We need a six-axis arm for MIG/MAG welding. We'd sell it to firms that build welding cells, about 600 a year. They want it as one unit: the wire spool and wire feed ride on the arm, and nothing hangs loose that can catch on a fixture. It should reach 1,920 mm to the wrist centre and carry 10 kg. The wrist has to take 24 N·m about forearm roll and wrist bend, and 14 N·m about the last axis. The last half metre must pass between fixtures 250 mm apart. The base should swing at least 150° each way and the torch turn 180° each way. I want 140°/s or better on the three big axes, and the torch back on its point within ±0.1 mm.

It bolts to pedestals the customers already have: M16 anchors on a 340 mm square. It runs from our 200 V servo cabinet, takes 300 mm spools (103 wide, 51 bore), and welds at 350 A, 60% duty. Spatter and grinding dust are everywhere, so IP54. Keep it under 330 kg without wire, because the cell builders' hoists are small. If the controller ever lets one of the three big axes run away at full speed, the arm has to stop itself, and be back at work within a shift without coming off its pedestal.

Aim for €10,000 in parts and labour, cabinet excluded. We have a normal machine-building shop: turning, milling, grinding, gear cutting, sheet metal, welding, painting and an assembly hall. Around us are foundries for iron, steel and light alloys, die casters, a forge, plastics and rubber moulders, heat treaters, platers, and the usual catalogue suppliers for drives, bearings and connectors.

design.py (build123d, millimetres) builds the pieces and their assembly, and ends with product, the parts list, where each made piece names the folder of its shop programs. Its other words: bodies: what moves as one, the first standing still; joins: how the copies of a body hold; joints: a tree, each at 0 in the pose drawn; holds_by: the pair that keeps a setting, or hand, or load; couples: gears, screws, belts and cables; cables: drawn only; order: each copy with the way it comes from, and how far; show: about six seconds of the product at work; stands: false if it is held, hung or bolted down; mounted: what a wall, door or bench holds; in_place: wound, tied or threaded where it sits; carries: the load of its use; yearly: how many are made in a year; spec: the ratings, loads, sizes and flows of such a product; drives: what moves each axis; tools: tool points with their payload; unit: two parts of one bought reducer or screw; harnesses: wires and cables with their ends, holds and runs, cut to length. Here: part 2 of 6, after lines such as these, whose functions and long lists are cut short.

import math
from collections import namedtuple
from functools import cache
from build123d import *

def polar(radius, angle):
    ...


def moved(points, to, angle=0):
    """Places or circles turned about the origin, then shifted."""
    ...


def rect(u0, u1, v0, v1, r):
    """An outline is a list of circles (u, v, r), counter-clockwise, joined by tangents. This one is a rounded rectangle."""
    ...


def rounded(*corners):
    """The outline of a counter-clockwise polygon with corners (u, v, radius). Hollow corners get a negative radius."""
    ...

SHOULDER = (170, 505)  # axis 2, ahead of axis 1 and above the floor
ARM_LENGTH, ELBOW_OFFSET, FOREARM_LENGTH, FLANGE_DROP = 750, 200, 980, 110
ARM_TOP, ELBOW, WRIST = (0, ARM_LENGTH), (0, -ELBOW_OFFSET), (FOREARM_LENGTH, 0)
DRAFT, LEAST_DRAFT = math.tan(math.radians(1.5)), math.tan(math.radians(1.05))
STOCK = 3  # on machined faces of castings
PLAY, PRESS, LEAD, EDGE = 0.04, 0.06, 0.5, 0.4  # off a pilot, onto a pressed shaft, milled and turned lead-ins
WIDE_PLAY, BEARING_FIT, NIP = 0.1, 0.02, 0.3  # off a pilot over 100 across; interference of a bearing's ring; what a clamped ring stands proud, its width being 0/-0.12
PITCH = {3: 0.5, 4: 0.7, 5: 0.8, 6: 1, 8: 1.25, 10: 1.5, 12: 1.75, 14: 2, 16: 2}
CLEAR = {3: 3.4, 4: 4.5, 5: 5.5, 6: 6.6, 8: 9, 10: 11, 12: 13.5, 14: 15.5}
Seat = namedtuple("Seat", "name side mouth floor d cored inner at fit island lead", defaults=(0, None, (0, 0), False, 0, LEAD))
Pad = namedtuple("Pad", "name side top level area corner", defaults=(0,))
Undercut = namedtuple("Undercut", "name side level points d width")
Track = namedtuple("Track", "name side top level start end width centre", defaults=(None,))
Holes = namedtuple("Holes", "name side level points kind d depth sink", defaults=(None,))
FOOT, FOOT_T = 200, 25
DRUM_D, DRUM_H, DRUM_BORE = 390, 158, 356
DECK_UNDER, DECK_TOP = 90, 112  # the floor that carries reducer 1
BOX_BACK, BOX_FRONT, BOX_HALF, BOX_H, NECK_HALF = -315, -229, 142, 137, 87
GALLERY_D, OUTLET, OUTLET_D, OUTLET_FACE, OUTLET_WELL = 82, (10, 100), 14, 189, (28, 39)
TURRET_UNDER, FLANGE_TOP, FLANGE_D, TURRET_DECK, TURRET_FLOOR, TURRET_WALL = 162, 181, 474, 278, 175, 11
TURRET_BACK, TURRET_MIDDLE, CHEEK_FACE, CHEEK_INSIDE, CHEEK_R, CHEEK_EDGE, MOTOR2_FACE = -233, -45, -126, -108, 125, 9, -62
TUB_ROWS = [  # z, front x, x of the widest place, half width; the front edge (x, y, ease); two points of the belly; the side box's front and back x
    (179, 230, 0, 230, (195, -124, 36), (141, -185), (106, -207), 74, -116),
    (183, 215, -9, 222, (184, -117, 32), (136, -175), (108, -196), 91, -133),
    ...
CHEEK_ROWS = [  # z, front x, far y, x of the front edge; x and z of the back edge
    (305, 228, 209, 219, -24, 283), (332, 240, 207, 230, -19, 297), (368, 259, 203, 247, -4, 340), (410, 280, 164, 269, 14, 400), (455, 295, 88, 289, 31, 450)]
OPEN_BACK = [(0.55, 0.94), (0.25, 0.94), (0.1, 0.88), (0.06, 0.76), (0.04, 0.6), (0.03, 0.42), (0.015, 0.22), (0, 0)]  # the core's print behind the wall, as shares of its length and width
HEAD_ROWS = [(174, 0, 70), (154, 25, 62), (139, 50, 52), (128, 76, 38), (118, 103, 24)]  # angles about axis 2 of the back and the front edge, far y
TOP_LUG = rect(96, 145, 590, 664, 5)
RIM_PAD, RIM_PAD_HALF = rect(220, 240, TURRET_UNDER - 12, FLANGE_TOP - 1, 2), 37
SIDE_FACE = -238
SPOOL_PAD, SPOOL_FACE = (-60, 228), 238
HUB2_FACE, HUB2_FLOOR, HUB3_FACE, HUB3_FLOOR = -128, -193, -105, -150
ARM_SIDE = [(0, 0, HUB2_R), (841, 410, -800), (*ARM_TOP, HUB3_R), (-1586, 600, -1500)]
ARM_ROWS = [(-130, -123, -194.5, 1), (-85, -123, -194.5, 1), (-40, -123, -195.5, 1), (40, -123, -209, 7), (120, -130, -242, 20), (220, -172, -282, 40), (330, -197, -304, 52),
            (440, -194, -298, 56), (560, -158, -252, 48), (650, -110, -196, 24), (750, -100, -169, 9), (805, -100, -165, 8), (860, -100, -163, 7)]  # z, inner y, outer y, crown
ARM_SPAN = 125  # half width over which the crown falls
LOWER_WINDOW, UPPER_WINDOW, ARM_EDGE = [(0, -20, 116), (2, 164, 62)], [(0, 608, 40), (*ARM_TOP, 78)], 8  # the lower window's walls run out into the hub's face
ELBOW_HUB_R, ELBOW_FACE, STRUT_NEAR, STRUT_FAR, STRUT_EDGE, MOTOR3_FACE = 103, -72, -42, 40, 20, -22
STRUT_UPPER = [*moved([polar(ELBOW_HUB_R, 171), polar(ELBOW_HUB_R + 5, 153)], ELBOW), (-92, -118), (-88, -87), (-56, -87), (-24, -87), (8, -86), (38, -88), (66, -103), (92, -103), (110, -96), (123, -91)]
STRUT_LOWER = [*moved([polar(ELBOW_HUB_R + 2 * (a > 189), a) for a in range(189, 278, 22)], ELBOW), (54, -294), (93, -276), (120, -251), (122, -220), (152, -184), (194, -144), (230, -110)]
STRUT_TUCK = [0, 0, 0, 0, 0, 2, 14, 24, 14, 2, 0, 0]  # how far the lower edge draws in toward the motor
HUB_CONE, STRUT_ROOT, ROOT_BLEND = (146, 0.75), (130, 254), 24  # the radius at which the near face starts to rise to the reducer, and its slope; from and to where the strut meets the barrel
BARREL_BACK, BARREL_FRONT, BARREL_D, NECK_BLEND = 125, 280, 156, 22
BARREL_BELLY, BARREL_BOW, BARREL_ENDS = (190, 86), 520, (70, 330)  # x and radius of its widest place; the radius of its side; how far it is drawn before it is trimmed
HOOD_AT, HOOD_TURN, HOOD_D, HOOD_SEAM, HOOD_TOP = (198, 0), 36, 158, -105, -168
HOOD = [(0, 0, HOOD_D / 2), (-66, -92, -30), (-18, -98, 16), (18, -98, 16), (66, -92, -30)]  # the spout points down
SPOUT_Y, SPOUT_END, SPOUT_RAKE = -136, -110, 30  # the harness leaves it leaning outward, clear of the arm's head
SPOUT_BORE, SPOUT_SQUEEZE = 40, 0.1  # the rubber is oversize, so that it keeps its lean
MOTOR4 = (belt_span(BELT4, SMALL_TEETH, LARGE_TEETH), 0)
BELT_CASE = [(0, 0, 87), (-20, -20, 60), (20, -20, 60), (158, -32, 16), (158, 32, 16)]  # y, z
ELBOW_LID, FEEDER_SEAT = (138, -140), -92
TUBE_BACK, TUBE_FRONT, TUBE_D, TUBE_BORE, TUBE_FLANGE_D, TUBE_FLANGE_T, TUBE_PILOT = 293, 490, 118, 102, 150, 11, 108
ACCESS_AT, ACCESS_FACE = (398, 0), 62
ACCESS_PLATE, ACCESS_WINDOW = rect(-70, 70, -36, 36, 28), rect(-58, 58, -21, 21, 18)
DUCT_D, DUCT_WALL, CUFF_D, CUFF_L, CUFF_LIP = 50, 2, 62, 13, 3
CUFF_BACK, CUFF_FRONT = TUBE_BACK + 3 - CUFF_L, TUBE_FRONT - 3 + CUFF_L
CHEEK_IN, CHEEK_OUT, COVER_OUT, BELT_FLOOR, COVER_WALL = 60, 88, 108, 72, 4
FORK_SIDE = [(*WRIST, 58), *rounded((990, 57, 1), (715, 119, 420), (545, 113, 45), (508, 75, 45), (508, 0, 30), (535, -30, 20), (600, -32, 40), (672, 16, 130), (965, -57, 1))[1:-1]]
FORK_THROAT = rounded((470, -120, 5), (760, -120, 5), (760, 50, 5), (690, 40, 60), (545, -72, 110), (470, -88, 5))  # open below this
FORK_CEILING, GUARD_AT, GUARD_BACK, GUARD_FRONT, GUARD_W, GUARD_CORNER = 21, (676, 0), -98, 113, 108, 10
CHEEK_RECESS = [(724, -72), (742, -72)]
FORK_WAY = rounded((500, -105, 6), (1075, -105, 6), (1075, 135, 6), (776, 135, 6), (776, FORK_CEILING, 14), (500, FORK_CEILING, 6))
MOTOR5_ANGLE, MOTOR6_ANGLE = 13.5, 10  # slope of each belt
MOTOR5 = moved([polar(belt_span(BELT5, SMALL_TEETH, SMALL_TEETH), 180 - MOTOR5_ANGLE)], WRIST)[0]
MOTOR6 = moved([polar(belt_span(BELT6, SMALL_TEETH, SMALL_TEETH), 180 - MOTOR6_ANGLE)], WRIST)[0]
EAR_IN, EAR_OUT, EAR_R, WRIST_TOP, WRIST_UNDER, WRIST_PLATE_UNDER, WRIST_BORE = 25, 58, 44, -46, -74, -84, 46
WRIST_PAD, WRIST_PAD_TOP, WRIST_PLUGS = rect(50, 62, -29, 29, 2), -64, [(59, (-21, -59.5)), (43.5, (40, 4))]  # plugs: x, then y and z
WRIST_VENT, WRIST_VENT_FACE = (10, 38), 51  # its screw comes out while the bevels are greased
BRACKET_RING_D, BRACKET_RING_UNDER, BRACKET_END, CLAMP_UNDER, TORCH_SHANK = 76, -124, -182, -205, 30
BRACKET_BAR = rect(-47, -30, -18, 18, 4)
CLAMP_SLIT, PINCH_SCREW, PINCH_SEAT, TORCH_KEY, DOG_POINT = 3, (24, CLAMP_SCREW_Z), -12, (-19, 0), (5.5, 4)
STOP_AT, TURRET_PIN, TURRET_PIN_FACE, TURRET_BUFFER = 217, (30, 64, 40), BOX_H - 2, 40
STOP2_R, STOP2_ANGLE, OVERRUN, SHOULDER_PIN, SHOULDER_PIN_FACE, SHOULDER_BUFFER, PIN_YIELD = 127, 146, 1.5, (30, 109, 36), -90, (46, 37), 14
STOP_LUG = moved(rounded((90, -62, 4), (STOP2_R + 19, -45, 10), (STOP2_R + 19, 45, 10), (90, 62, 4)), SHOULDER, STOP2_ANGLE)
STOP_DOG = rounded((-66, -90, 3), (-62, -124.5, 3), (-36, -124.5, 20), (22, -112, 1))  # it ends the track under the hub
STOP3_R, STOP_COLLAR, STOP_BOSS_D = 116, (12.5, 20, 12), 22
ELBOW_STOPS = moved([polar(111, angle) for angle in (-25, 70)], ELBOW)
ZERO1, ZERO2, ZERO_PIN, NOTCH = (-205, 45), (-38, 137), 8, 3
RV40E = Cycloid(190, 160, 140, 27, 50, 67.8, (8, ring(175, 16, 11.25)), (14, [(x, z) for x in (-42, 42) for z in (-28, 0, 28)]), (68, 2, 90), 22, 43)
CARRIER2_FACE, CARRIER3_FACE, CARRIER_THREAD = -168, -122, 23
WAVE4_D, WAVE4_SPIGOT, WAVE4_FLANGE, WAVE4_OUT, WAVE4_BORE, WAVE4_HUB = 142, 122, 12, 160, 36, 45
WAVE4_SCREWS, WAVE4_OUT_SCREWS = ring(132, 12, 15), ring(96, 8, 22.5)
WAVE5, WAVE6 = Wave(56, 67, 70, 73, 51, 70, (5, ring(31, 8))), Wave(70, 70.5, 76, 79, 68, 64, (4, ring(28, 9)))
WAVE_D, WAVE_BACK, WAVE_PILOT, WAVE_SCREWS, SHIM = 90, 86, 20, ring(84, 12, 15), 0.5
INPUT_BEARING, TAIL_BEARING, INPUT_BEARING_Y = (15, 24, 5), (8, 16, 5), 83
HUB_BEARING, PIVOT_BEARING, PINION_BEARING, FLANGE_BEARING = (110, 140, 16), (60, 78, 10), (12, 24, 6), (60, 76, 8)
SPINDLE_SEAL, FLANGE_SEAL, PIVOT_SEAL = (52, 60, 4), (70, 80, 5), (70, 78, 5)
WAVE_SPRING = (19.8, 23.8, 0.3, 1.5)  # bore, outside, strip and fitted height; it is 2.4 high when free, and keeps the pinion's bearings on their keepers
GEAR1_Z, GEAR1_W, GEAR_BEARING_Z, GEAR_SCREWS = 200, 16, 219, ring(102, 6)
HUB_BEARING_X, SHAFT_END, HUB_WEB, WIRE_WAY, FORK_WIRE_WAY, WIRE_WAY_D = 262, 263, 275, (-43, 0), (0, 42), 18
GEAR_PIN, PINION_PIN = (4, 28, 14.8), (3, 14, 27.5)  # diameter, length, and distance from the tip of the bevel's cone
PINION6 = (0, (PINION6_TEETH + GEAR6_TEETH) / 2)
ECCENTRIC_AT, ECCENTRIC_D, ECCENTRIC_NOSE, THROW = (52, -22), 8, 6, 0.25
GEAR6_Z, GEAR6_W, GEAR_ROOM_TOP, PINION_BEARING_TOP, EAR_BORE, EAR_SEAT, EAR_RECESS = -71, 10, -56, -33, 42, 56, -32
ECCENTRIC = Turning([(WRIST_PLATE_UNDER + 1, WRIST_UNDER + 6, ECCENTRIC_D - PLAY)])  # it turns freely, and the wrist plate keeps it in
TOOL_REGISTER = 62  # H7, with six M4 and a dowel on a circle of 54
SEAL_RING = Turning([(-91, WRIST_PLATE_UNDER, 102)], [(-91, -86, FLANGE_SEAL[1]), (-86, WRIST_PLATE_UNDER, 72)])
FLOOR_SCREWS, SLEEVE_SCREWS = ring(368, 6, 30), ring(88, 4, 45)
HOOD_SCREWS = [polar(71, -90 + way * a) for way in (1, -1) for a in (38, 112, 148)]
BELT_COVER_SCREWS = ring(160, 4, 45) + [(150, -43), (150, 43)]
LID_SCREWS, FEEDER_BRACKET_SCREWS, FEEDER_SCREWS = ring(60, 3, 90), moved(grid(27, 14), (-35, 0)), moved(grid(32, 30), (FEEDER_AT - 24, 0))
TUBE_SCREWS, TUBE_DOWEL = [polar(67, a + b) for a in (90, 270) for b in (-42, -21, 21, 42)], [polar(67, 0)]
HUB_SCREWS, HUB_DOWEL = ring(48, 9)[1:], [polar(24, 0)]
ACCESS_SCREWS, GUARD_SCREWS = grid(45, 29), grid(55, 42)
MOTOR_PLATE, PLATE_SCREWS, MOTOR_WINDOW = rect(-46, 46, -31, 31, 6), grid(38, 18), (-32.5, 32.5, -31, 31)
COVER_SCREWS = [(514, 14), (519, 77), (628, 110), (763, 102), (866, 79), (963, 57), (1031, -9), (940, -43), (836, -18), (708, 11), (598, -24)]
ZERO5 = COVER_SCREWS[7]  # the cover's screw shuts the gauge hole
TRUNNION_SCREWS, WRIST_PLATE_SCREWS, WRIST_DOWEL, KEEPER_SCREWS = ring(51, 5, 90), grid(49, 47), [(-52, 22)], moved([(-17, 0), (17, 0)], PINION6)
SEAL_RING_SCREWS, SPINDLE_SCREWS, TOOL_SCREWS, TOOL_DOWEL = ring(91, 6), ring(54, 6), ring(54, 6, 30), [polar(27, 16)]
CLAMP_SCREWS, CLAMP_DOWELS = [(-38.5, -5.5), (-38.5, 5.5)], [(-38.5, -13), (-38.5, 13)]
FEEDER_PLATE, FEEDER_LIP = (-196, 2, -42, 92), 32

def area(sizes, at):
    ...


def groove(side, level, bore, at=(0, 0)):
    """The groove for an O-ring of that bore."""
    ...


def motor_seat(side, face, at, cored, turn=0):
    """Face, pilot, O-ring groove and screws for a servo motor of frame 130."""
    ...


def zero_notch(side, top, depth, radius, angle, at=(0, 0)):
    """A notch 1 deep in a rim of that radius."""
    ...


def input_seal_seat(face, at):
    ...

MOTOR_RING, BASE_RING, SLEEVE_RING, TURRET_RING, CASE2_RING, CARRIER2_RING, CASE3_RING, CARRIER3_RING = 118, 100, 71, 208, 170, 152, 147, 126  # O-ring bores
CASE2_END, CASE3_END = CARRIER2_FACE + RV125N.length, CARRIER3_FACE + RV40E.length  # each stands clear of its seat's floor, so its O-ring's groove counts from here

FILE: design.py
ELBOW_WORK = [
    Seat("face of reducer 3", "-Y", ELBOW_FACE - STOCK - 1, ELBOW_FACE, 2 * STOP3_R + STOP_BOSS_D, 150, at=ELBOW),
    Seat("seat of reducer 3", "-Y", ELBOW_FACE, ELBOW_FACE + 18, RV40E.spigot, 153, 134, ELBOW, True),
    groove("-Y", CASE3_END, CASE3_RING, ELBOW),
    Seat("hood face", "-Y", HOOD_SEAM - STOCK - 1, HOOD_SEAM, HOOD_D + 8, 122, at=HOOD_AT),
    Holes("case screws", "-Y", ELBOW_FACE, moved(RV40E.case_screws[1], ELBOW), "tap", 8, 19),
    Holes("stop screws", "-Y", ELBOW_FACE, ELBOW_STOPS, "tap", 12, 32),
    zero_notch("-Y", ELBOW_FACE, 10, ELBOW_HUB_R + 1, 180, ELBOW),
    Holes("hood screws", "-Y", HOOD_SEAM, moved(HOOD_SCREWS, HOOD_AT, -HOOD_TURN), "tap", 4, 10),
    *motor_seat("+Y", MOTOR3_FACE, ELBOW, 46),
    input_seal_seat(MOTOR3_FACE, ELBOW)[0],
    Seat("lid face", "+Y", STRUT_FAR + 6, STRUT_FAR + 2, 78, 42, at=ELBOW_LID),
    Holes("lid screws", "+Y", STRUT_FAR + 2, moved(LID_SCREWS, ELBOW_LID), "tap", 4, 8),
    Pad("belt case face", "-X", BARREL_BACK - 14, BARREL_BACK, (-112, 180, -82.5, 92)),
    Seat("seat of reducer 4", "-X", BARREL_BACK, BARREL_BACK + 27, WAVE4_SPIGOT, 116, fit=True),
    Pad("motor window", "-X", BARREL_BACK, BARREL_BACK + 19, area(MOTOR_WINDOW, MOTOR4), 5),
    Holes("reducer screws", "-X", BARREL_BACK, WAVE4_SCREWS, "tap", 5, 10),
    Holes("cover and motor plate screws", "-X", BARREL_BACK, BELT_COVER_SCREWS + moved(PLATE_SCREWS, MOTOR4), "tap", 4, 10),
    Seat("nose", "+X", BARREL_FRONT + 6, BARREL_FRONT, BARREL_D + 44, 128),
    Seat("hub bearing seat", "+X", BARREL_FRONT, HUB_BEARING_X, HUB_BEARING[1], 132, fit=True),
    zero_notch("+X", BARREL_FRONT, 10, BARREL_D / 2, 90),
    Pad("feeder seat", "+Z", FEEDER_SEAT + 7, FEEDER_SEAT, (-96, FEEDER_PLATE[1] + 2, -52, 52), 10),
    Holes("feeder bracket screws", "+Z", FEEDER_SEAT, FEEDER_BRACKET_SCREWS, "tap", 6, 13),
]
HOOD_WORK = [
    Pad("seam", "+Y", HOOD_SEAM + STOCK + 1, HOOD_SEAM, (-84, 84, -119, 84)),
    Holes("screws", "+Y", HOOD_SEAM, HOOD_SCREWS, "drill", CLEAR[4], 15),
    Holes("screw seats", "-Y", HOOD_SEAM - 14, HOOD_SCREWS, "flat", 8, 2),
    Pad("spout end", "-Z", -116, SPOUT_END, (-40, 40, HOOD_TOP - 4, HOOD_SEAM + 4)),
    Seat("spout bore", "-Z", SPOUT_END, -96, SPOUT_BORE, at=(0, SPOUT_Y), fit=True),
]
BELT_COVER_WORK = [
    Pad("seam", "+X", BARREL_BACK + STOCK + 1, BARREL_BACK, (-91, 178, -91, 91)),
    Seat("pulley room", "+X", 97, 93.5, 52),
    Seat("tube face", "-X", 85, 88, 44),
    Seat("tube bore", "-X", 88, 95, 34, fit=True),
    Holes("screws", "-X", BARREL_BACK - 12, BELT_COVER_SCREWS, "drill", CLEAR[4], 13, (8, BARREL_BACK - 25)),
]
TUBE_WORK = [
    *[f for side, x, way in (("-X", TUBE_BACK, 1), ("+X", TUBE_FRONT, -1)) for f in (
        Seat("flange face", side, x - 5 * way, x, TUBE_FLANGE_D + 6, TUBE_BORE - 4), Seat("register", side, x, x + 4 * way, TUBE_PILOT, TUBE_BORE, fit=True),
        Undercut("screw seats", side, x + TUBE_FLANGE_T * way, [(y * 81 / 67, z * 81 / 67) for y, z in TUBE_SCREWS], 40, 8),
        Holes("flange screws", side, x, TUBE_SCREWS, "drill", CLEAR[6], TUBE_FLANGE_T + 1), Holes("dowel", side, x, TUBE_DOWEL, "ream", 5, 6))],
    *[f for side, way in (("-Y", -1), ("+Y", 1)) for f in (
        Pad("access face", side, way * (ACCESS_FACE + STOCK + 1), way * ACCESS_FACE, area((-74, 74, -42, 42), ACCESS_AT), 10),
        Holes("access plate screws", side, way * ACCESS_FACE, moved(ACCESS_SCREWS, ACCESS_AT), "tap", 4, 8))],
]
FORK_WORK = [
    *[f for side, way, motor, slope, seat, deep in (("-Y", -1, MOTOR5, MOTOR5_ANGLE, WAVE5.seat, 7), ("+Y", 1, MOTOR6, MOTOR6_ANGLE, WAVE6.seat - SHIM, 8)) for f in (
        Pad("cover face", side, way * (CHEEK_OUT + STOCK + 1), way * CHEEK_OUT, (502, 1044, -64, 124)),
        Seat("reducer seat", side, way * CHEEK_OUT, way * seat, WAVE_D, 70, at=WRIST, fit=True),
        Seat("pivot bore", side, way * seat, way * (CHEEK_IN - 1), PIVOT_BEARING[1] + BEARING_FIT, 70, at=WRIST, fit=True),  # reducer 5 fixes the wrist, and the pivot bearing floats
        Pad("motor plate seat", side, way * CHEEK_OUT, way * BELT_FLOOR, area((-48, 48, -32, 32), motor), 5),
        Pad("motor window", side, way * BELT_FLOOR, way * (CHEEK_IN - 1), area(MOTOR_WINDOW, motor), 5),
        Holes("reducer screws", side, way * seat, moved(WAVE_SCREWS, WRIST, -slope), "tap", 3, deep),
        Holes("motor plate screws", side, way * BELT_FLOOR, moved(PLATE_SCREWS, motor), "nut", 4, 12),
        Holes("cover screws", side, way * CHEEK_OUT, COVER_SCREWS, "tap", 4, 10))],
    Seat("end of the spigot", "-X", TUBE_FRONT - 9, TUBE_FRONT - 3, TUBE_FLANGE_D + 6, 36),
    Seat("root face", "-X", TUBE_FRONT - 3, TUBE_FRONT, TUBE_FLANGE_D + 6, fit=True, island=TUBE_PILOT - WIDE_PLAY),
    Seat("cuff seat", "-X", TUBE_FRONT - 3, CUFF_FRONT, CUFF_D, 44, fit=True),
    Holes("wire way", "-X", TUBE_FRONT - 3, [FORK_WIRE_WAY], "drill", WIRE_WAY_D, 42),
    Holes("tube screws", "-X", TUBE_FRONT, TUBE_SCREWS, "tap", 6, 12),
    Holes("dowel", "-X", TUBE_FRONT, TUBE_DOWEL, "ream", 5, 7),
    Holes("zero pin", "-Y", -CHEEK_OUT, [ZERO5], "ream", 3, CHEEK_OUT - CHEEK_IN + 1),
    Pad("cable guard seat", "-Z", FORK_CEILING - STOCK, FORK_CEILING, area((-100, 104, -56, 56), GUARD_AT), 10),
    Holes("cable guard screws", "-Z", FORK_CEILING, moved(GUARD_SCREWS, GUARD_AT), "nut", 4, 7),
    Track("recess under the near cheek", "-Z", -5, 4.5, *CHEEK_RECESS, 10),
]
CHEEK_COVER_WORK = {way: [
    Pad("seam", inward, way * (CHEEK_OUT - STOCK - 1), way * CHEEK_OUT, (502, 1044, -64, 124)),
    Seat("pulley room", inward, way * (COVER_OUT - COVER_WALL - STOCK), way * (COVER_OUT - COVER_WALL + 0.5), 52, at=WRIST),
    Seat("room for the input cover", inward, way * CHEEK_OUT, way * (CHEEK_OUT + 5), WAVE_D + 2, 80, at=WRIST),
    Holes("screws", inward, way * CHEEK_OUT, COVER_SCREWS, "drill", CLEAR[4], 13),
    Holes("screw seats", outward, way * COVER_OUT, COVER_SCREWS, "flat", 8, 8)] for way, inward, outward in ((-1, "+Y", "-Y"), (1, "-Y", "+Y"))}
WRIST_WORK = [
    Pad("far side", "+Y", EAR_OUT + 7, EAR_OUT, (-64, 64, -81, 48)),
    Seat("trunnion register", "+Y", EAR_OUT, EAR_SEAT, 60, fit=True),
    Seat("bevel gear room", "+Y", EAR_SEAT, EAR_IN - 3, EAR_BORE, fit=True),
    Seat("hub screw face", "+Y", 3 - EAR_IN, EAR_RECESS, 41),
    Holes("trunnion screws", "+Y", EAR_SEAT, TRUNNION_SCREWS, "tap", 3, 8),
    Pad("near side", "-Y", -EAR_OUT - 7, -EAR_OUT, (-64, 64, -81, 48)),
    Seat("register of reducer 5", "-Y", -EAR_OUT, -EAR_SEAT, WAVE5.out_d, fit=True),
    Seat("tail bearing seat", "-Y", -EAR_SEAT, -WAVE5.tail, TAIL_BEARING[1], fit=True),
    Seat("relief for its inner ring", "-Y", -WAVE5.tail, 1 - WAVE5.tail, 13),
    Holes("hub screws", "-Y", -EAR_SEAT, WAVE5.screws[1], "drill", CLEAR[5], 25),
    Holes("zero pin", "-Y", -EAR_OUT, moved([ZERO5], (-FOREARM_LENGTH, 0)), "ream", 3, 8),
    Pad("underside", "-Z", WRIST_UNDER - STOCK - 1, WRIST_UNDER, (-64, 64, -62, 62)),
    Seat("gear room", "-Z", WRIST_UNDER, GEAR_ROOM_TOP, 74),
    Pad("pinion room", "-Z", WRIST_UNDER, GEAR_ROOM_TOP, (-25, 25, 20, 51), 5),
    Seat("way for the pinion bearings", "-Z", WRIST_UNDER, GEAR_ROOM_TOP, PINION_BEARING[1] + 0.8, at=PINION6),
    Seat("spindle seal seat", "-Z", GEAR_ROOM_TOP, GEAR_ROOM_TOP + SPINDLE_SEAL[2], SPINDLE_SEAL[1], fit=True),
    Seat("spindle way", "-Z", GEAR_ROOM_TOP + SPINDLE_SEAL[2], WRIST_TOP + 2, SPINDLE_SEAL[0] + 2),
    Seat("pinion bearing seats", "-Z", GEAR_ROOM_TOP, PINION_BEARING_TOP + WAVE_SPRING[3], PINION_BEARING[1], at=PINION6, fit=True, lead=0.3),  # spring and bevel both press the pair onto the keepers
    Seat("bevel pinion way", "-Z", PINION_BEARING_TOP + WAVE_SPRING[3], -17.5, 22.4, at=PINION6),
    Seat("eccentric", "-Z", WRIST_UNDER, ECCENTRIC.outer[0][1], ECCENTRIC_D, at=ECCENTRIC_AT, fit=True),
    Holes("bearing keeper screws", "-Z", GEAR_ROOM_TOP, KEEPER_SCREWS, "tap", 4, 10),
    Holes("plate screws", "-Z", WRIST_UNDER, WRIST_PLATE_SCREWS, "tap", 4, 10),
    Holes("plate dowel", "-Z", WRIST_UNDER, WRIST_DOWEL, "ream", 4, 8),
    *[Holes("grease plug", "+X", x, [place], "nut", 6, 30, (8, x + 2)) for x, place in WRIST_PLUGS],
    Seat("vent face", "+Z", WRIST_VENT_FACE + STOCK, WRIST_VENT_FACE, 20, at=WRIST_VENT),
    Holes("vent", "+Z", WRIST_VENT_FACE, [WRIST_VENT], "drill", 4.2, 35),
    Holes("vent screw", "+Z", WRIST_VENT_FACE, [WRIST_VENT], "tap", 5, 12),
]
WRIST_PLATE_WORK = [
    Seat("relief for the retainer", "-Z", WRIST_PLATE_UNDER, WRIST_PLATE_UNDER + NIP, SEAL_RING.outer[0][2] + 1, 70),  # the retainer bears on the ring alone
    Seat("bearing seat", "-Z", WRIST_PLATE_UNDER, WRIST_PLATE_UNDER + FLANGE_BEARING[2], FLANGE_BEARING[1], fit=True),
    Seat("spindle way", "-Z", WRIST_PLATE_UNDER + FLANGE_BEARING[2], WRIST_UNDER + 0.5, 72),
    Holes("plate screws", "-Z", WRIST_UNDER - 5, WRIST_PLATE_SCREWS, "drill", 4.8, 6, (8, WRIST_PLATE_UNDER)),
    Holes("dowel", "-Z", WRIST_PLATE_UNDER, WRIST_DOWEL, "ream", 4, 11),  # the eccentric swings the plate about it, and the screws then clamp it
    Track("slot of the eccentric", "-Z", WRIST_PLATE_UNDER, WRIST_UNDER + 0.5, *moved([(-1.5, 0), (1.5, 0)], ECCENTRIC_AT), ECCENTRIC_NOSE),
    Holes("seal ring screws", "-Z", WRIST_PLATE_UNDER, SEAL_RING_SCREWS, "nut", 3, 10),
]
TORCH_BRACKET_WORK = [
    Seat("top of the spigot", "+Z", 6 - FLANGE_DROP, 3 - FLANGE_DROP, 112),
    Seat("flange face", "+Z", 3 - FLANGE_DROP, -FLANGE_DROP - 0.3, 112, fit=True, island=TOOL_REGISTER - PLAY),
    Seat("cable way", "+Z", 3 - FLANGE_DROP, BRACKET_RING_UNDER - 1, 42),
    Holes("flange screws", "+Z", 3 - FLANGE_DROP, TOOL_SCREWS, "drill", CLEAR[4], 18),
    Holes("dowel", "+Z", 3 - FLANGE_DROP, TOOL_DOWEL, "ream", 4, 6),
    Pad("end of the bar", "-Z", BRACKET_END - STOCK - 1, BRACKET_END, (-52, -26, -22, 22), 10),
    Holes("screw seats", "-Z", BRACKET_RING_UNDER - 1, TOOL_SCREWS, "flat", 8, 6),
    Holes("clamp screws", "-Z", BRACKET_END, CLAMP_SCREWS, "tap", 5, 15),
    Holes("clamp dowels", "-Z", BRACKET_END, CLAMP_DOWELS, "ream", 3, 7),
]
TORCH_CLAMP_WORK = [
    Seat("torch bore", "-Z", CLAMP_UNDER, BRACKET_END + 0.5, TORCH_SHANK, fit=True),
    Holes("screws", "-Z", BRACKET_END - 17, CLAMP_SCREWS, "drill", CLEAR[5], 18, (10, CLAMP_UNDER)),
    Holes("dowel", "-Z", CLAMP_UNDER, CLAMP_DOWELS[:1], "ream", 3, 24),
    Track("slot for the second dowel", "+Z", BRACKET_END, BRACKET_END - 6, *moved([(0, -1), (0, 1)], CLAMP_DOWELS[1]), 3),
    Holes("key pin", "-Z", CLAMP_UNDER, [TORCH_KEY], "ream", 3, 10),
    *[Track("slit", side, face, face + way * 11.8, (0, TORCH_SHANK / 2 - 2), (0, 34), CLAMP_SLIT) for side, face, way in (("-Z", CLAMP_UNDER, 1), ("+Z", BRACKET_END, -1))],
    Pad("pinch screw seat", "-X", -47, PINCH_SEAT, (18.5, 42, CLAMP_UNDER - 9, BRACKET_END + 9), 8),
    Holes("pinch screw", "-X", PINCH_SEAT, [PINCH_SCREW], "drill", CLEAR[6], 11),
    Holes("pinch thread", "-X", PINCH_SEAT, [PINCH_SCREW], "tap", 6, 27),
]

# ---- Holes in the turned pieces
CABLE_SLEEVE_WORK = [Holes("screws", "-Z", DECK_UNDER - 6, SLEEVE_SCREWS, "drill", CLEAR[5], 7)]
CENTRE_GEAR_WORK = [Holes("screws", "+Z", 10, GEAR_SCREWS, "drill", CLEAR[5], 11, (10, GEAR1_W))]
HOLLOW_SHAFT_WORK = [Holes("screws", "-Z", WAVE4_OUT, WAVE4_OUT_SCREWS, "drill", CLEAR[6], 9), Holes("hub screws", "+Z", SHAFT_END, HUB_SCREWS, "tap", 6, 16), Holes("dowel", "+Z", SHAFT_END, HUB_DOWEL, "ream", 5, 7)]
FOREARM_HUB_WORK = [
    Holes("tube screws", "+Z", TUBE_BACK, TUBE_SCREWS, "nut", 6, 12),
    Holes("tube dowel", "+Z", TUBE_BACK, TUBE_DOWEL, "ream", 5, 7),
    Holes("shaft screws", "+Z", HUB_WEB, HUB_SCREWS, "drill", CLEAR[6], 13),
    Holes("shaft dowel", "+Z", HUB_WEB, HUB_DOWEL, "ream", 5, 13),
    Holes("wire way", "+Z", TUBE_BACK + 3, [WIRE_WAY], "drill", WIRE_WAY_D, 37),
    zero_notch("+Z", TUBE_BACK, 12, TUBE_FLANGE_D / 2, 90),
]
INPUT_COVER_WORK = [Holes("screws", "+Z", 89, WAVE_SCREWS, "drill", CLEAR[3], 4)]
TURRET_STOP_PIN_WORK = [Holes("puller thread", "+Z", TURRET_PIN[1] - TURRET_PIN[2], [(0, 0)], "tap", 8, 10)]
ECCENTRIC_WORK = [
    Seat("nose", "-Z", ECCENTRIC.outer[0][0], WRIST_UNDER, 2 * ECCENTRIC_D, at=(THROW, 0), fit=True, island=ECCENTRIC_NOSE - PLAY / 2),
    Track("screwdriver slot", "-Z", ECCENTRIC.outer[0][0], ECCENTRIC.outer[0][0] + 1.5, (-4, 0), (4.5, 0), 1.5),
]
TRUNNION_WORK = [Holes("screws", "+Z", EAR_SEAT + 9.5, TRUNNION_SCREWS, "drill", CLEAR[3], 10, (6, 69))]
BEVEL_STUB_WORK = [Holes("screws", "-Z", 66.5, WAVE6.screws[1], "drill", CLEAR[4], 4, (8, 62)), Holes("cross pin", "+X", 8, [(0, PINION6[1] + GEAR_PIN[2])], "ream", GEAR_PIN[0], 17)]
PINION_SHAFT_WORK = [Holes("cross pin", "+X", 4, [(0, -PINION_PIN[2])], "ream", PINION_PIN[0], 9)]
SPINDLE_GEAR_WORK = [Holes("flange screws", "-Z", -81, SPINDLE_SCREWS, "tap", 3, 8)]
TOOL_FLANGE_WORK = [
    Holes("spindle screws", "-Z", -95, SPINDLE_SCREWS, "drill", CLEAR[3], 15, (6, 3 - FLANGE_DROP)),
    Holes("tool screws", "-Z", 3 - FLANGE_DROP, TOOL_SCREWS, "tap", 4, 10),
    Holes("tool dowel", "-Z", 3 - FLANGE_DROP, TOOL_DOWEL, "ream", 4, 6),
    zero_notch("-Z", -FLANGE_DROP, 12, FLANGE_SEAL[0] / 2, 90),
]
SEAL_RING_WORK = [Holes("screws", "-Z", -87.5, SEAL_RING_SCREWS, "drill", CLEAR[3], 4, (6, -91)), Track("zero notch", "-Z", -91, -90, (0, 53), (0, 43), NOTCH)]


# ---- Sketches and features that the pieces share

WAYS = {sign + axis: Vector(*[float(sign + "1") * (axis == a) for a in "XYZ"]) for sign in "+-" for axis in "XYZ"}


def spot(side, level, place=(0, 0)):
    """The point at that level along the side's axis."""
    xyz = list(place[:2])
    xyz.insert("XYZ".index(side[-1]), level)
    return Vector(*xyz)


def on(side, level, place=(0, 0), turn=0):
    """A location on a face, its z pointing out of the face."""
    return Plane(spot(side, level, place), x_dir=WAYS["+Y" if side[1] == "X" else "+X"], z_dir=WAYS[side]).location * Rot(0, 0, turn)


def arcs(circles, inset=0):
    """Start, middle and end of the arc that an outline takes round each of its circles."""
    circles = [(u, v, r - inset) for u, v, r in circles]
    normals = [math.atan2(b[1] - a[1], b[0] - a[0]) - math.acos((a[2] - b[2]) / math.dist(a[:2], b[:2])) for a, b in zip(circles, circles[1:] + circles[:1])]
    found = []
    for (u, v, r), come, go in zip(circles, normals[-1:] + normals, normals):
        sweep = (go - come) % math.tau if r > 0 else -((come - go) % math.tau)
        found.append([(u + r * math.cos(come + sweep * k), v + r * math.sin(come + sweep * k)) for k in (0, 0.5, 1)])
    return found


def sketch(axis, level, circles, inset=0):
    """The face inside an outline."""
    if len(circles) == 1:
        return Face(Wire.make_circle(circles[0][2] - inset, Plane(on("+" + axis[-1], level, circles[0]))))
    turns = [[spot(axis, level, p) for p in arc] for arc in arcs(circles, inset)]
    return Face(Wire([edge for a, b in zip(turns, turns[1:] + turns[:1]) for edge in (Edge.make_three_point_arc(*a), Edge.make_line(a[2], b[0]))]))


def slab(axis, circles, start, end, mode=Mode.ADD, inset=0):
    """Extrudes an outline from one level to another."""
    extrude(sketch(axis, start, circles, inset), abs(end - start), dir=spot(axis, end - start).normalized(), mode=mode)


def drafted(axis, circles, *levels, parting=0, true_at=None, inset=0, mode=Mode.ADD):
    """Lofts an outline through levels, widest at the parting and true to size at true_at."""
    spare = 0 if true_at is None else abs(true_at - parting)
    loft([sketch(axis, level, circles, inset + DRAFT * (abs(level - parting) - spare)) for level in levels], ruled=True, mode=mode)


def turned(axis, steps, at=(0, 0), mode=Mode.ADD, closed=False):
    """Revolves steps (level, diameter) about an axis through at: solid to the axis, or as a closed section."""
    if not closed:
        steps = [(steps[0][0], 0)] * bool(steps[0][1]) + list(steps) + [(steps[-1][0], 0)] * bool(steps[-1][1])
    section = Face(Wire.make_polygon([spot(axis, level, moved([polar(d / 2, 233)], at)[0]) for level, d in steps]))
    revolve(section, Axis(spot(axis, 0, at), WAYS["+" + axis[-1]]), mode=mode)


def rod(axis, d, start, end, at=(0, 0), mode=Mode.ADD, bore=0):
    """A cylinder or tube from one level to another."""
    turned(axis, [(start, bore), (start, d), (end, d), (end, bore)], at, mode, closed=True)


def bores(axis, points, d, start, end, mode=Mode.SUBTRACT):
    """A pattern of plain holes, or of pins."""
    extrude([sketch(axis, start, [(*p, d / 2)]) for p in points], abs(end - start), dir=spot(axis, end - start).normalized(), mode=mode)


def ridged(axis, across, low, high, half, length, draft=DRAFT):
    """Gives two flat faces their draft: they are low and high at the parting, and close in over half to each side of it."""
    fall = draft * half
    corners = [(-half, low + fall), (0, low), (half, low + fall), (half, high - fall), (0, high), (-half, high - fall)]
    section = Face(Wire.make_polygon([spot(axis, 0, p[::across]) for p in corners]))
    extrude(section, length, both=True, mode=Mode.INTERSECT)


def sculpted(rows, seam=0, steps=3):
    """Lofts a smooth body. Each row is the control polygon of a closed spline, and the sections ease from row to row as a spline does, from the first row to the last."""
    rows = [between(*rows[:2], -1), *rows, between(*rows[-2:], 2)]
    sections = []
    for n in range((len(rows) - 3) * steps + 1):
        k = min(n // steps, len(rows) - 4)
        t = n / steps - k
        shares = (1 - t) ** 3, 4 - 3 * t * t * (2 - t), 4 - 3 * (1 - t) ** 2 * (1 + t), t ** 3
        poles = [sum((p * (share / 6) for p, share in zip(column, shares)), Vector()) for column in zip(*rows[k:k + 4])]
        sections.append(Wire([Edge.make_bspline(poles[seam:] + poles[:seam], range(len(poles) + 1), 3, periodic=True)]))
    return Solid.make_loft(sections)


def between(row, other, share):
    return [p + (q - p) * share for p, q in zip(row, other)]


def swell(step):
    """How far outside a circle the control points of a spline lie, when they are that many degrees apart."""
    return 3 / (2 + math.cos(math.radians(step)))


def eased(before, corner, after, ease):
    """Three control points that draw a spline into a corner."""
    return [corner + (before - corner).normalized() * ease, corner, corner + (after - corner).normalized() * ease]


def level_edges(part, axis, level):
    """The edges that lie at one level."""
    k = "XYZ".index(axis)
    return [e for e in part.edges() if all(abs(tuple(e @ t)[k] - level) < 0.001 for t in (0, 0.4, 1))]


def pilot_drill(holes):
    """Diameter and depth of the drill that opens these holes."""
    if holes.kind in ("tap", "nut"):
        return round(holes.d - PITCH[holes.d] + 0.001, 1), holes.depth + (2.5 if holes.kind == "tap" else 3.6) * PITCH[holes.d]
    return (holes.d - 0.2, holes.depth + 1) if holes.kind == "ream" else (holes.d, holes.depth)


def hole_steps(holes):
    """The section of one hole, below the face that it starts from."""
    drill, deep = pilot_drill(holes)
    full = holes.depth + (2 * PITCH[holes.d] if holes.kind == "nut" else 0)
    steps = [(abs(holes.sink[1] - holes.level), holes.sink[0]), (0, holes.sink[0])] if holes.sink else []
    steps += [(0, holes.d), (-full, holes.d)] + [(-full, drill), (-deep, drill)] * (drill < holes.d)
    return steps + [(-deep - 0.3 * drill * (holes.kind != "flat"), 0)]

def cutters(f):
    """The metal that one machined feature takes away, once for each of its places."""
    out = int(f.side[0] + "1")
    with BuildPart() as cutter:
        if isinstance(f, Pad):
            slab(f.side, rect(*f.area, f.corner or 1), f.level, f.top)
        elif isinstance(f, Track) and f.centre:
            first, last = (math.degrees(math.atan2(v - f.centre[1], u - f.centre[0])) for u, v in (f.start, f.end))
            middle = moved([polar(math.dist(f.start, f.centre), first + (last - first) % 360 / 2)], f.centre)[0]
            path = Wire([Edge.make_three_point_arc(*[spot(f.side, f.level, p) for p in (f.start, middle, f.end)])])
            extrude(Face(path.offset_2d(f.width / 2)), abs(f.top - f.level), dir=WAYS[f.side])
        elif isinstance(f, Track):
            slab(f.side, [(*f.start, f.width / 2), (*f.end, f.width / 2)], f.level, f.top)
        elif isinstance(f, Undercut):
            bores(f.side, f.points, f.d, f.level, f.level - out * f.width, Mode.ADD)
        elif isinstance(f, Seat):
            lead, outer, inner = f.mouth - out * f.lead, [(f.mouth, f.d)], [(f.mouth, f.island)]
            if f.fit and not f.island:
                outer = [(f.mouth, f.d + 2 * f.lead), (lead, f.d)]
            elif f.fit:
                inner = [(lead, f.island), (f.mouth, f.island - 2 * f.lead)]
            turned(f.side, [*outer, (f.floor, f.d), (f.floor, f.island), *inner], f.at, closed=True)
        else:
            turned("Z", hole_steps(f))
    return [on(f.side, f.level, p) * cutter.part for p in f.points] if isinstance(f, Holes) else [cutter.part]


def machine(features, tilt=0):
    """Cuts pads and seats, then holes, into the piece that is being built; tilt is that of the angle plate, about x."""
    for drilled in (False, True):
        tools = [Rot(-tilt, 0, 0) * tool for f in features if isinstance(f, Holes) == drilled for tool in cutters(f)]
        if tools:
            add(tools, mode=Mode.SUBTRACT, clean=False)


# ---- Outer bodies of the castings, with draft and machining stock

@cache
def base_skin():
    with BuildPart() as skin:
        plan = rounded((FOOT, -FOOT, 8), (FOOT, FOOT, 8), (-FOOT, FOOT, 8), (-FOOT, -FOOT, 8))
        drafted("Z", plan, -STOCK, 0, FOOT_T)
        fillet(level_edges(skin, "Z", FOOT_T), 2)
        drafted("Z", [(0, 0, DRUM_D / 2)], 10, DRUM_H)
        fillet([e for e in level_edges(skin, "Z", FOOT_T) if e.length > DRUM_D * 2], 3)
        add(connector_box())
        turned("Z", [(DRUM_H, DRUM_BORE + 4), (DECK_TOP, DRUM_BORE), (DECK_TOP - 4, DRUM_BORE - 8), (DECK_TOP - 4, 196), (DECK_TOP + 2 * STOCK, 186), (DECK_TOP + 2 * STOCK, 0)], mode=Mode.SUBTRACT)
        drafted("Z", rect(OUTLET[0] - 13, OUTLET[0] + 13, 84, DRUM_BORE / 2 + 7, 4), DECK_TOP - 6, DECK_TOP + 2, true_at=DECK_TOP)  # over the grease outlet
    return skin.part


def connector_box():
    back, inside = BOX_BACK - 2 * STOCK, -150
    half = [(back, -BOX_HALF, 10), (BOX_FRONT, -BOX_HALF, 10), (BOX_FRONT, -NECK_HALF, 10), (inside, -NECK_HALF, 10)]
    with BuildPart() as box:
        drafted("Z", rounded(*half, *[(x, -y, r) for x, y, r in half[::-1]]), -STOCK, 0, BOX_H)
        fillet(level_edges(box, "Z", BOX_H), 3)
    return box.part


def flank(front, middle, back, half):
    """Half an egg in plan, from its front round the far side to its back."""
    return [(middle + polar(swell(15) * (front - middle if a < 90 else middle - back), a)[0], polar(swell(15) * half, a)[1]) for a in (0, 4, *range(15, 181, 15))]


def tub_row(z, front, middle, half, edge, belly, root, box_front, box_back):
    """The tub with its side box. Near the deck the row rises toward the parting, for draft."""
    far = flank(front, middle, TURRET_BACK, half)
    waist = -half * math.sqrt(1 - ((box_back - middle) / (TURRET_BACK - middle)) ** 2)
    box = [(box_back - 2, waist), (box_back - 1.5, waist - 14), (box_back, SIDE_FACE - 12), (box_back + 1, SIDE_FACE - 36), (box_front - 1, SIDE_FACE - 36), (box_front, SIDE_FACE - 12), (box_front + 2, root[1] - 20)]
    nose = Vector(0.7 * far[0][0] + 0.3 * edge[0], 0.46 * edge[1])
    plan = [*map(Vector, [*far, *[(x, -y) for x, y in far[-2:-5:-1]], *box, root, belly]), *eased(Vector(belly), Vector(edge[:2]), nose, edge[2]), nose, Vector(far[1][0], -far[1][1])]
    return [Vector(p.X, p.Y, z - DRAFT * (abs(p.Y) + CHEEK_FACE) * (z > TURRET_DECK - TURRET_WALL and p.X < root[0])) for p in plan]


def cheek_side(far, back, edge, bow=0):
    """Closes a far half by the cheek's back edge, its face, its front edge and the near half of the front wall."""
    face = [back + (edge - back) * share for share in (0.06, 0.085, 0.11, 0.14, 0.18, 0.27, 0.42, 0.64)]
    ease, nose = min(CHEEK_EDGE, 0.04 * (edge - back).length), 0.54 * far[0] + 0.46 * edge + Vector(bow * (far[0].X - edge.X), 0)
    onward = (far[0] + far[-1] - back - edge).normalized()
    return [*far, 0.6 * far[-1] + 0.4 * back, *eased(far[-1], back, edge, ease), *face, *eased(back, edge, far[0], ease), nose, far[1] - onward * 2 * far[1].Y]


def cheek_row(z, front, half, edge, back, low):
    """Level round the front wall; behind it, where the turret is open, it falls to the back edge."""
    spare = -DRAFT * CHEEK_FACE
    wall = [Vector(*p, z) for p in flank(front, TURRET_MIDDLE, TURRET_BACK, half)[:6]]
    rear = [Vector(back - spare + (wall[-1].X - back) * share, half * wide, low + spare + (z - low) * share - DRAFT * half * wide) for share, wide in OPEN_BACK]
    return cheek_side(wall + rear, Vector(back, CHEEK_FACE, low), Vector(edge, CHEEK_FACE, z), 0.16)


def head_row(behind, ahead, half, step):
    """A chord of the round head, which is wider at the parting by its draft."""
    back, edge, rear, front = (spot("Y", y, moved([polar((CHEEK_R + DRAFT * (y - CHEEK_FACE)) * swell(apart), angle)], SHOULDER)[0]) for y in (CHEEK_FACE, 0) for angle, apart in ((behind, 0.6 * step), (ahead, step)))
    onward = (rear + front - back - edge).normalized()
    return cheek_side([rear + (front - rear) * min(max(share, 0), 1) + onward * y for share, y in flank(1, 0.1, 0, half)], back, edge)


def turret_hull():
    tub, cheek = [tub_row(*row) for row in TUB_ROWS], [cheek_row(*row) for row in CHEEK_ROWS]
    deck = [between(tub[-1], cheek[0], share) for share in (0.1, 0.88)]
    return sculpted([*tub, *deck, *cheek, *[head_row(*row, 25 * (row != HEAD_ROWS[-1])) for row in HEAD_ROWS]], seam=-11)  # the seam starts on the side box's end


def turret_flange():
    with BuildPart() as flange:
        turned("Z", [(TURRET_UNDER - 12, FLANGE_D), (FLANGE_TOP, FLANGE_D), (FLANGE_TOP + 5, FLANGE_D - 84)])
        fillet(level_edges(flange, "Z", FLANGE_TOP), 5)
        drafted("Y", RIM_PAD, -RIM_PAD_HALF, 0, RIM_PAD_HALF, true_at=RIM_PAD_HALF)
        ridged("X", 1, TURRET_UNDER - 2 * STOCK, TURRET_DECK, 250, 300, LEAST_DRAFT)
    return flange.part


@cache
def turret_skin():
    face, sole = SIDE_FACE - STOCK, TUB_ROWS[0][0]
    with BuildPart() as skin:
        add(turret_hull())
        slab("X", rounded((-300, sole - 10, 1), (face + 60, sole - 10, 1), (face + 60, sole - 0.2, 1), (face, sole + 1, 0.5), (face, 300, 1), (-300, 300, 1)), -160, 160, Mode.SUBTRACT)  # the side box's end, and the draft under it
        add(turret_flange())
        drafted("Y", moved(rect(-52, 52, -58, 36, 10), SPOOL_PAD), 150, SPOOL_FACE + STOCK, true_at=SPOOL_FACE)
        drafted("Y", TOP_LUG, CHEEK_FACE + 7, 0, 30, true_at=CHEEK_FACE)
        drafted("Y", STOP_LUG, SHOULDER_PIN_FACE - 2, 0, 10, true_at=SHOULDER_PIN_FACE)
    return skin.part


def arm_bow(wall=0):
    """The lower arm as seen from the front: bowed outward, crowned outside and nearly flat inside."""
    with BuildPart() as bow:
        for z, inner, outer, crown in ARM_ROWS:
            inner, outer = inner - wall, outer + wall
            with BuildSketch(Plane.XY.offset(z)):
                with BuildLine():
                    ThreePointArc((-ARM_SPAN, outer + crown), (0, outer), (ARM_SPAN, outer + crown))
                    Polyline((ARM_SPAN, outer + crown), (ARM_SPAN, inner - DRAFT * ARM_SPAN), (0, inner), (-ARM_SPAN, inner - DRAFT * ARM_SPAN), (-ARM_SPAN, outer + crown))
                make_face()
        loft()
    return bow.part


def stop_dog():
    with BuildPart() as dog:
        slab("Y", STOP_DOG, HUB2_FLOOR, HUB2_FACE + 10)
        ridged("Z", 1, CARRIER2_FACE - 4, HUB2_FACE + STOCK + 1, 70, 130)
    return dog.part


@cache
def lower_arm_skin():
    with BuildPart() as skin:
        slab("Y", ARM_SIDE, -320, -80)
        add(arm_bow(), mode=Mode.INTERSECT)
        fillet(skin.faces().sort_by(lambda f: f.normal_at().Y)[0].edges(), ARM_EDGE)
        add(stop_dog())
    return skin.part


def barrel_radius(x):
    return BARREL_BELLY[1] - BARREL_BOW + math.sqrt(BARREL_BOW ** 2 - (x - BARREL_BELLY[0]) ** 2)


def under_barrel(p, sunk):
    """The point of the barrel's or the neck's underside that lies below p."""
    barrel, neck = (barrel_radius(p.X) - sunk) ** 2 - p.Y ** 2, (HOOD_D / 2 + 1 - sunk) ** 2 - (p.X - HOOD_AT[0]) ** 2
    return Vector(p.X, p.Y, -math.sqrt(max(barrel, neck * (p.Y < 0))))


def strut_row(upper, lower, tuck=0, inward=None):
    """A rounded box whose near face rises to the reducer. Each end narrows along inward, away from the parting."""
    upper, lower = spot("Y", 0, upper), spot("Y", 0, lower)
    inward = inward or [(lower - upper).normalized() * way for way in (1, -1)]
    edge = min(STRUT_EDGE / (lower - upper).length, 0.16)

    def near(p):
        return Vector(p.X, STRUT_NEAR - HUB_CONE[1] * min(max(HUB_CONE[0] - math.dist((p.X, p.Z), ELBOW), 0), 60), p.Z)

    top, bottom = ([end + way * inset + Vector(0, y) for y, inset in ((STRUT_NEAR, 3), (-24, 1.1), (-4, 0), (4, 0), (24, 1.3 + more / 2), (STRUT_FAR, 3 + more))]
                   for end, way, more in zip((upper, lower), inward, (0, tuck)))
    face = [near(bottom[0] + (top[0] - bottom[0]) * share) for share in (0, *[edge + (1 - 2 * edge) * k / 6 for k in range(7)], 1)]
    return [*face, *top[1:], *[top[-1] + (bottom[-1] - top[-1]) * share for share in (edge, 0.5, 1 - edge)], *bottom[:0:-1]]


def elbow_strut():
    """At its root it spreads over the barrel and the neck, and sinks into them."""
    normals = [[Vector(way * (b[1] - a[1]), 0, way * (a[0] - b[0])).normalized() for a, b in zip(edge, edge[2:])] for edge, way in ((STRUT_UPPER, 1), (STRUT_LOWER, -1))]
    rows = [strut_row(*row) for row in zip(STRUT_UPPER, STRUT_LOWER, STRUT_TUCK, [None, *zip(*normals), None])]
    root = strut_row(*[(x, 0) for x in STRUT_ROOT])
    spread = [Vector((a.Y - b.Y) * (0.3 if a.X < HOOD_AT[0] else 1), (b.X - a.X) * (0.7 if a.Y > 0 else 1)) * (ROOT_BLEND / (b - a).length) for a, b in zip(root[-1:] + root, root[1:] + root[:1])]
    rows += [[under_barrel(p + out * share, sunk) for p, out in zip(root, spread)] for share, sunk in ((0, -1), (1, 0), (1.5, 5))]
    end = [Vector(0.6 * p.X + 0.4 * HOOD_AT[0], 0.6 * p.Y, 10) for p in rows[-1]]
    with BuildPart() as strut:
        add(sculpted([*rows, *[between(rows[-1], end, k / 4) for k in range(1, 5)]], seam=4))
        drafted("Y", rect(-ELBOW_HUB_R - 1, 20 - ELBOW_HUB_R, ELBOW[1] - 22, ELBOW[1] + 22, 3), ELBOW_FACE - 2 * STOCK, 0, STRUT_FAR - 2, true_at=ELBOW_FACE)  # a pad for the zero notch
        for place in ELBOW_STOPS:
            turned("Y", [(ELBOW_FACE - 2 * STOCK, STOP_BOSS_D - 1), (0, STOP_BOSS_D + 3), (8, STOP_BOSS_D - 8)], place)
        split(bisect_by=Plane.XZ.offset(STOCK - ELBOW_FACE), keep=Keep.BOTTOM)
    return strut.part


def elbow_barrel():
    """The barrel round axis 4, and the neck that carries the hood."""
    back, front = BARREL_ENDS
    with BuildPart() as barrel:
        with BuildSketch():
            with BuildLine():
                side = ThreePointArc([(x, barrel_radius(x)) for x in (back, BARREL_BELLY[0], front)])
                Polyline(side @ 1, (front, 0), (back, 0), side @ 0)
            make_face()
        revolve(axis=Axis.X)
        turned("Y", [(HOOD_SEAM - STOCK, HOOD_D), (0, HOOD_D + 6)], HOOD_AT)
        fillet(barrel.edges(Select.NEW), NECK_BLEND)
    return barrel.part


def motor_ear():
    with BuildPart() as ear:
        slab("X", BELT_CASE, BARREL_BACK - 20, BARREL_BACK + 30)
        ridged("Z", -1, BARREL_BACK - 7, BARREL_BACK + 18, 180, 100)
    return ear.part


@cache
def elbow_skin():
    with BuildPart() as skin:
        add([elbow_barrel(), elbow_strut()])
        for y in (-120, 120):
            drafted("Y", rect(BARREL_ENDS[0] - 8, BARREL_BACK - 12, -85, 100, 8), y, 0, parting=y, true_at=0, mode=Mode.SUBTRACT)
        ridged("Z", -1, -150, BARREL_FRONT + STOCK + 2, 120, 320)
        add(motor_ear())
        turned("Y", [(10, 74), (STRUT_FAR + 2 + STOCK, 70)], ELBOW_LID)
    return skin.part


def hood_body(wall=0):
    """A dome with a flat top, drawn out downward into the spout."""
    with BuildPart() as body:
        sections = []
        for y, dome_in, spout_in in ((HOOD_SEAM + STOCK, 0, 0), (SPOUT_Y, 7, 1.5), (HOOD_TOP + wall, 21, 4)):
            sections.append(sketch("Y", y, [(0, 0, HOOD_D / 2 - dome_in + spout_in), *HOOD[1:]], spout_in + wall))
        loft(sections)
        fillet(level_edges(body, "Y", HOOD_TOP + wall), 11 - wall)
    return body.part


def hood_notches(width):
    """Outlines that run outward from each screw."""
    return [[(x, z, width / 2), (1.3 * x, 1.3 * z, width / 2)] for x, z in HOOD_SCREWS]


@cache
def hood_skin():
    with BuildPart() as skin:
        add(hood_body())
        for notch in hood_notches(8.4):
            drafted("Y", notch, HOOD_SEAM - 14, HOOD_TOP - 1, parting=HOOD_TOP - 1, true_at=HOOD_SEAM - 14, mode=Mode.SUBTRACT)
    return skin.part


@cache
def belt_cover_skin():
    with BuildPart() as skin:
        drafted("X", BELT_CASE, BARREL_BACK + STOCK, BARREL_BACK - 24, parting=BARREL_BACK + STOCK)
        fillet(level_edges(skin, "X", BARREL_BACK - 24), 6)
        drafted("X", [(0, 0, 43), (*MOTOR4, 31)], BARREL_BACK - 20, BARREL_BACK - 39, parting=BARREL_BACK)
        fillet(level_edges(skin, "X", BARREL_BACK - 39), 5)
    return skin.part


@cache
def tube_skin():
    back, front = TUBE_BACK + TUBE_FLANGE_T + 1, TUBE_FRONT - TUBE_FLANGE_T - 1
    with BuildPart() as skin:
        turned("X", [(TUBE_BACK - 2 * STOCK, TUBE_FLANGE_D), (back, TUBE_FLANGE_D), (back + 1, TUBE_D + 6), (back + 5, TUBE_D),
                     (front - 5, TUBE_D), (front - 1, TUBE_D + 6), (front, TUBE_FLANGE_D), (TUBE_FRONT + 2 * STOCK, TUBE_FLANGE_D)])
        ridged("Z", -1, TUBE_BACK - STOCK - 1, TUBE_FRONT + STOCK + 1, 80, 80)
        slab("X", [(0, -66, 7), (0, 66, 7)], TUBE_BACK + 4, TUBE_FRONT - 4)  # ribs above and below
        drafted("Y", moved(ACCESS_PLATE, ACCESS_AT), -ACCESS_FACE - STOCK, 0, ACCESS_FACE + STOCK, true_at=ACCESS_FACE, inset=-1)
    return skin.part


def fork_root():
    with BuildPart() as root:
        turned("X", [(TUBE_FRONT - 3 * STOCK, TUBE_FLANGE_D), (TUBE_FRONT + 10, TUBE_FLANGE_D), (560, 162), (680, 166)])
        ridged("Z", -1, TUBE_FRONT - 2 * STOCK - 1, 678, 90, 90)
        drafted("Y", FORK_THROAT, -100, 0, parting=-100, true_at=0, mode=Mode.SUBTRACT)
        drafted("Y", FORK_THROAT, 100, 0, parting=100, true_at=0, mode=Mode.SUBTRACT)
    return root.part


def cheek_pocket(way):
    with BuildPart() as pocket:
        levels = way * (BELT_FLOOR + 2), way * (CHEEK_OUT + 5)
        drafted("Y", FORK_SIDE, *levels, parting=levels[1], inset=12)
        drafted("Y", [(*WRIST, 54)], *levels, parting=levels[0], mode=Mode.SUBTRACT)
    return pocket.part


@cache
def fork_skin():
    with BuildPart() as skin:
        drafted("Y", FORK_SIDE, -CHEEK_OUT - STOCK, 0, CHEEK_OUT + STOCK, true_at=CHEEK_OUT)
        add(fork_root())
        add([cheek_pocket(-1), cheek_pocket(1)], mode=Mode.SUBTRACT)
    return skin.part


def fork_gap():
    """The open way between the cheeks, under the bridge that holds the wrist motors."""
    with BuildPart() as gap:
        slab("Z", [(574, 0, CHEEK_IN), (1100, 0, CHEEK_IN)], -130, 150)
        drafted("Y", FORK_WAY, -70, 0, 70, mode=Mode.INTERSECT)
    return gap.part


@cache
def cheek_cover_skin(way):
    with BuildPart() as skin:
        drafted("Y", FORK_SIDE, way * (CHEEK_OUT - STOCK), way * COVER_OUT, true_at=CHEEK_OUT)
        fillet(level_edges(skin, "Y", way * COVER_OUT), 9)
    return skin.part


def wrist_ear(way):
    with BuildPart() as ear:
        slab("Y", [(-45, WRIST_UNDER, 8), (45, WRIST_UNDER, 8), (0, 0, EAR_R)], way * (EAR_IN - 5), way * (EAR_OUT + 10))
        drafted("Z", rect(-70, 70, *sorted((way * (EAR_IN - 2), way * (EAR_OUT + 5))), 5), WRIST_UNDER - 2, WRIST_UNDER, 50, parting=WRIST_UNDER, mode=Mode.INTERSECT)
        fillet(ear.faces().sort_by(lambda f: way * f.normal_at().Y)[0].edges(), 4)
    return ear.part


@cache
def wrist_skin():
    with BuildPart() as skin:
        drafted("Z", rect(-60, 60, -EAR_OUT - 6, EAR_OUT + 6, 20), WRIST_UNDER - STOCK, WRIST_UNDER, WRIST_TOP, parting=WRIST_UNDER)
        fillet(level_edges(skin, "Z", WRIST_TOP), 8)
        add([wrist_ear(-1), wrist_ear(1)])
        drafted("Z", WRIST_PAD, WRIST_UNDER - STOCK, WRIST_UNDER, WRIST_PAD_TOP, parting=WRIST_UNDER)
        turned("Z", [(EAR_R - 8, 15), (WRIST_VENT_FACE + 2, 13)], WRIST_VENT)
    return skin.part


@cache
def torch_bracket_skin():
    top = 5 - FLANGE_DROP
    with BuildPart() as skin:
        drafted("Z", [(0, 0, BRACKET_RING_D / 2), (-43, 15, 5), (-43, -15, 5)], top, top - 2, BRACKET_RING_UNDER, parting=top - 2)
        drafted("Z", BRACKET_BAR, BRACKET_RING_UNDER + 1, BRACKET_END - 2, parting=BRACKET_RING_UNDER + 1)
        for y in (-20, 20):  # a flute down each edge of the bar
            turned("Z", [(BRACKET_RING_UNDER - 4, 6.4), (BRACKET_END - 3, 9.4)], (CLAMP_SCREWS[0][0], y), Mode.SUBTRACT)
    return skin.part
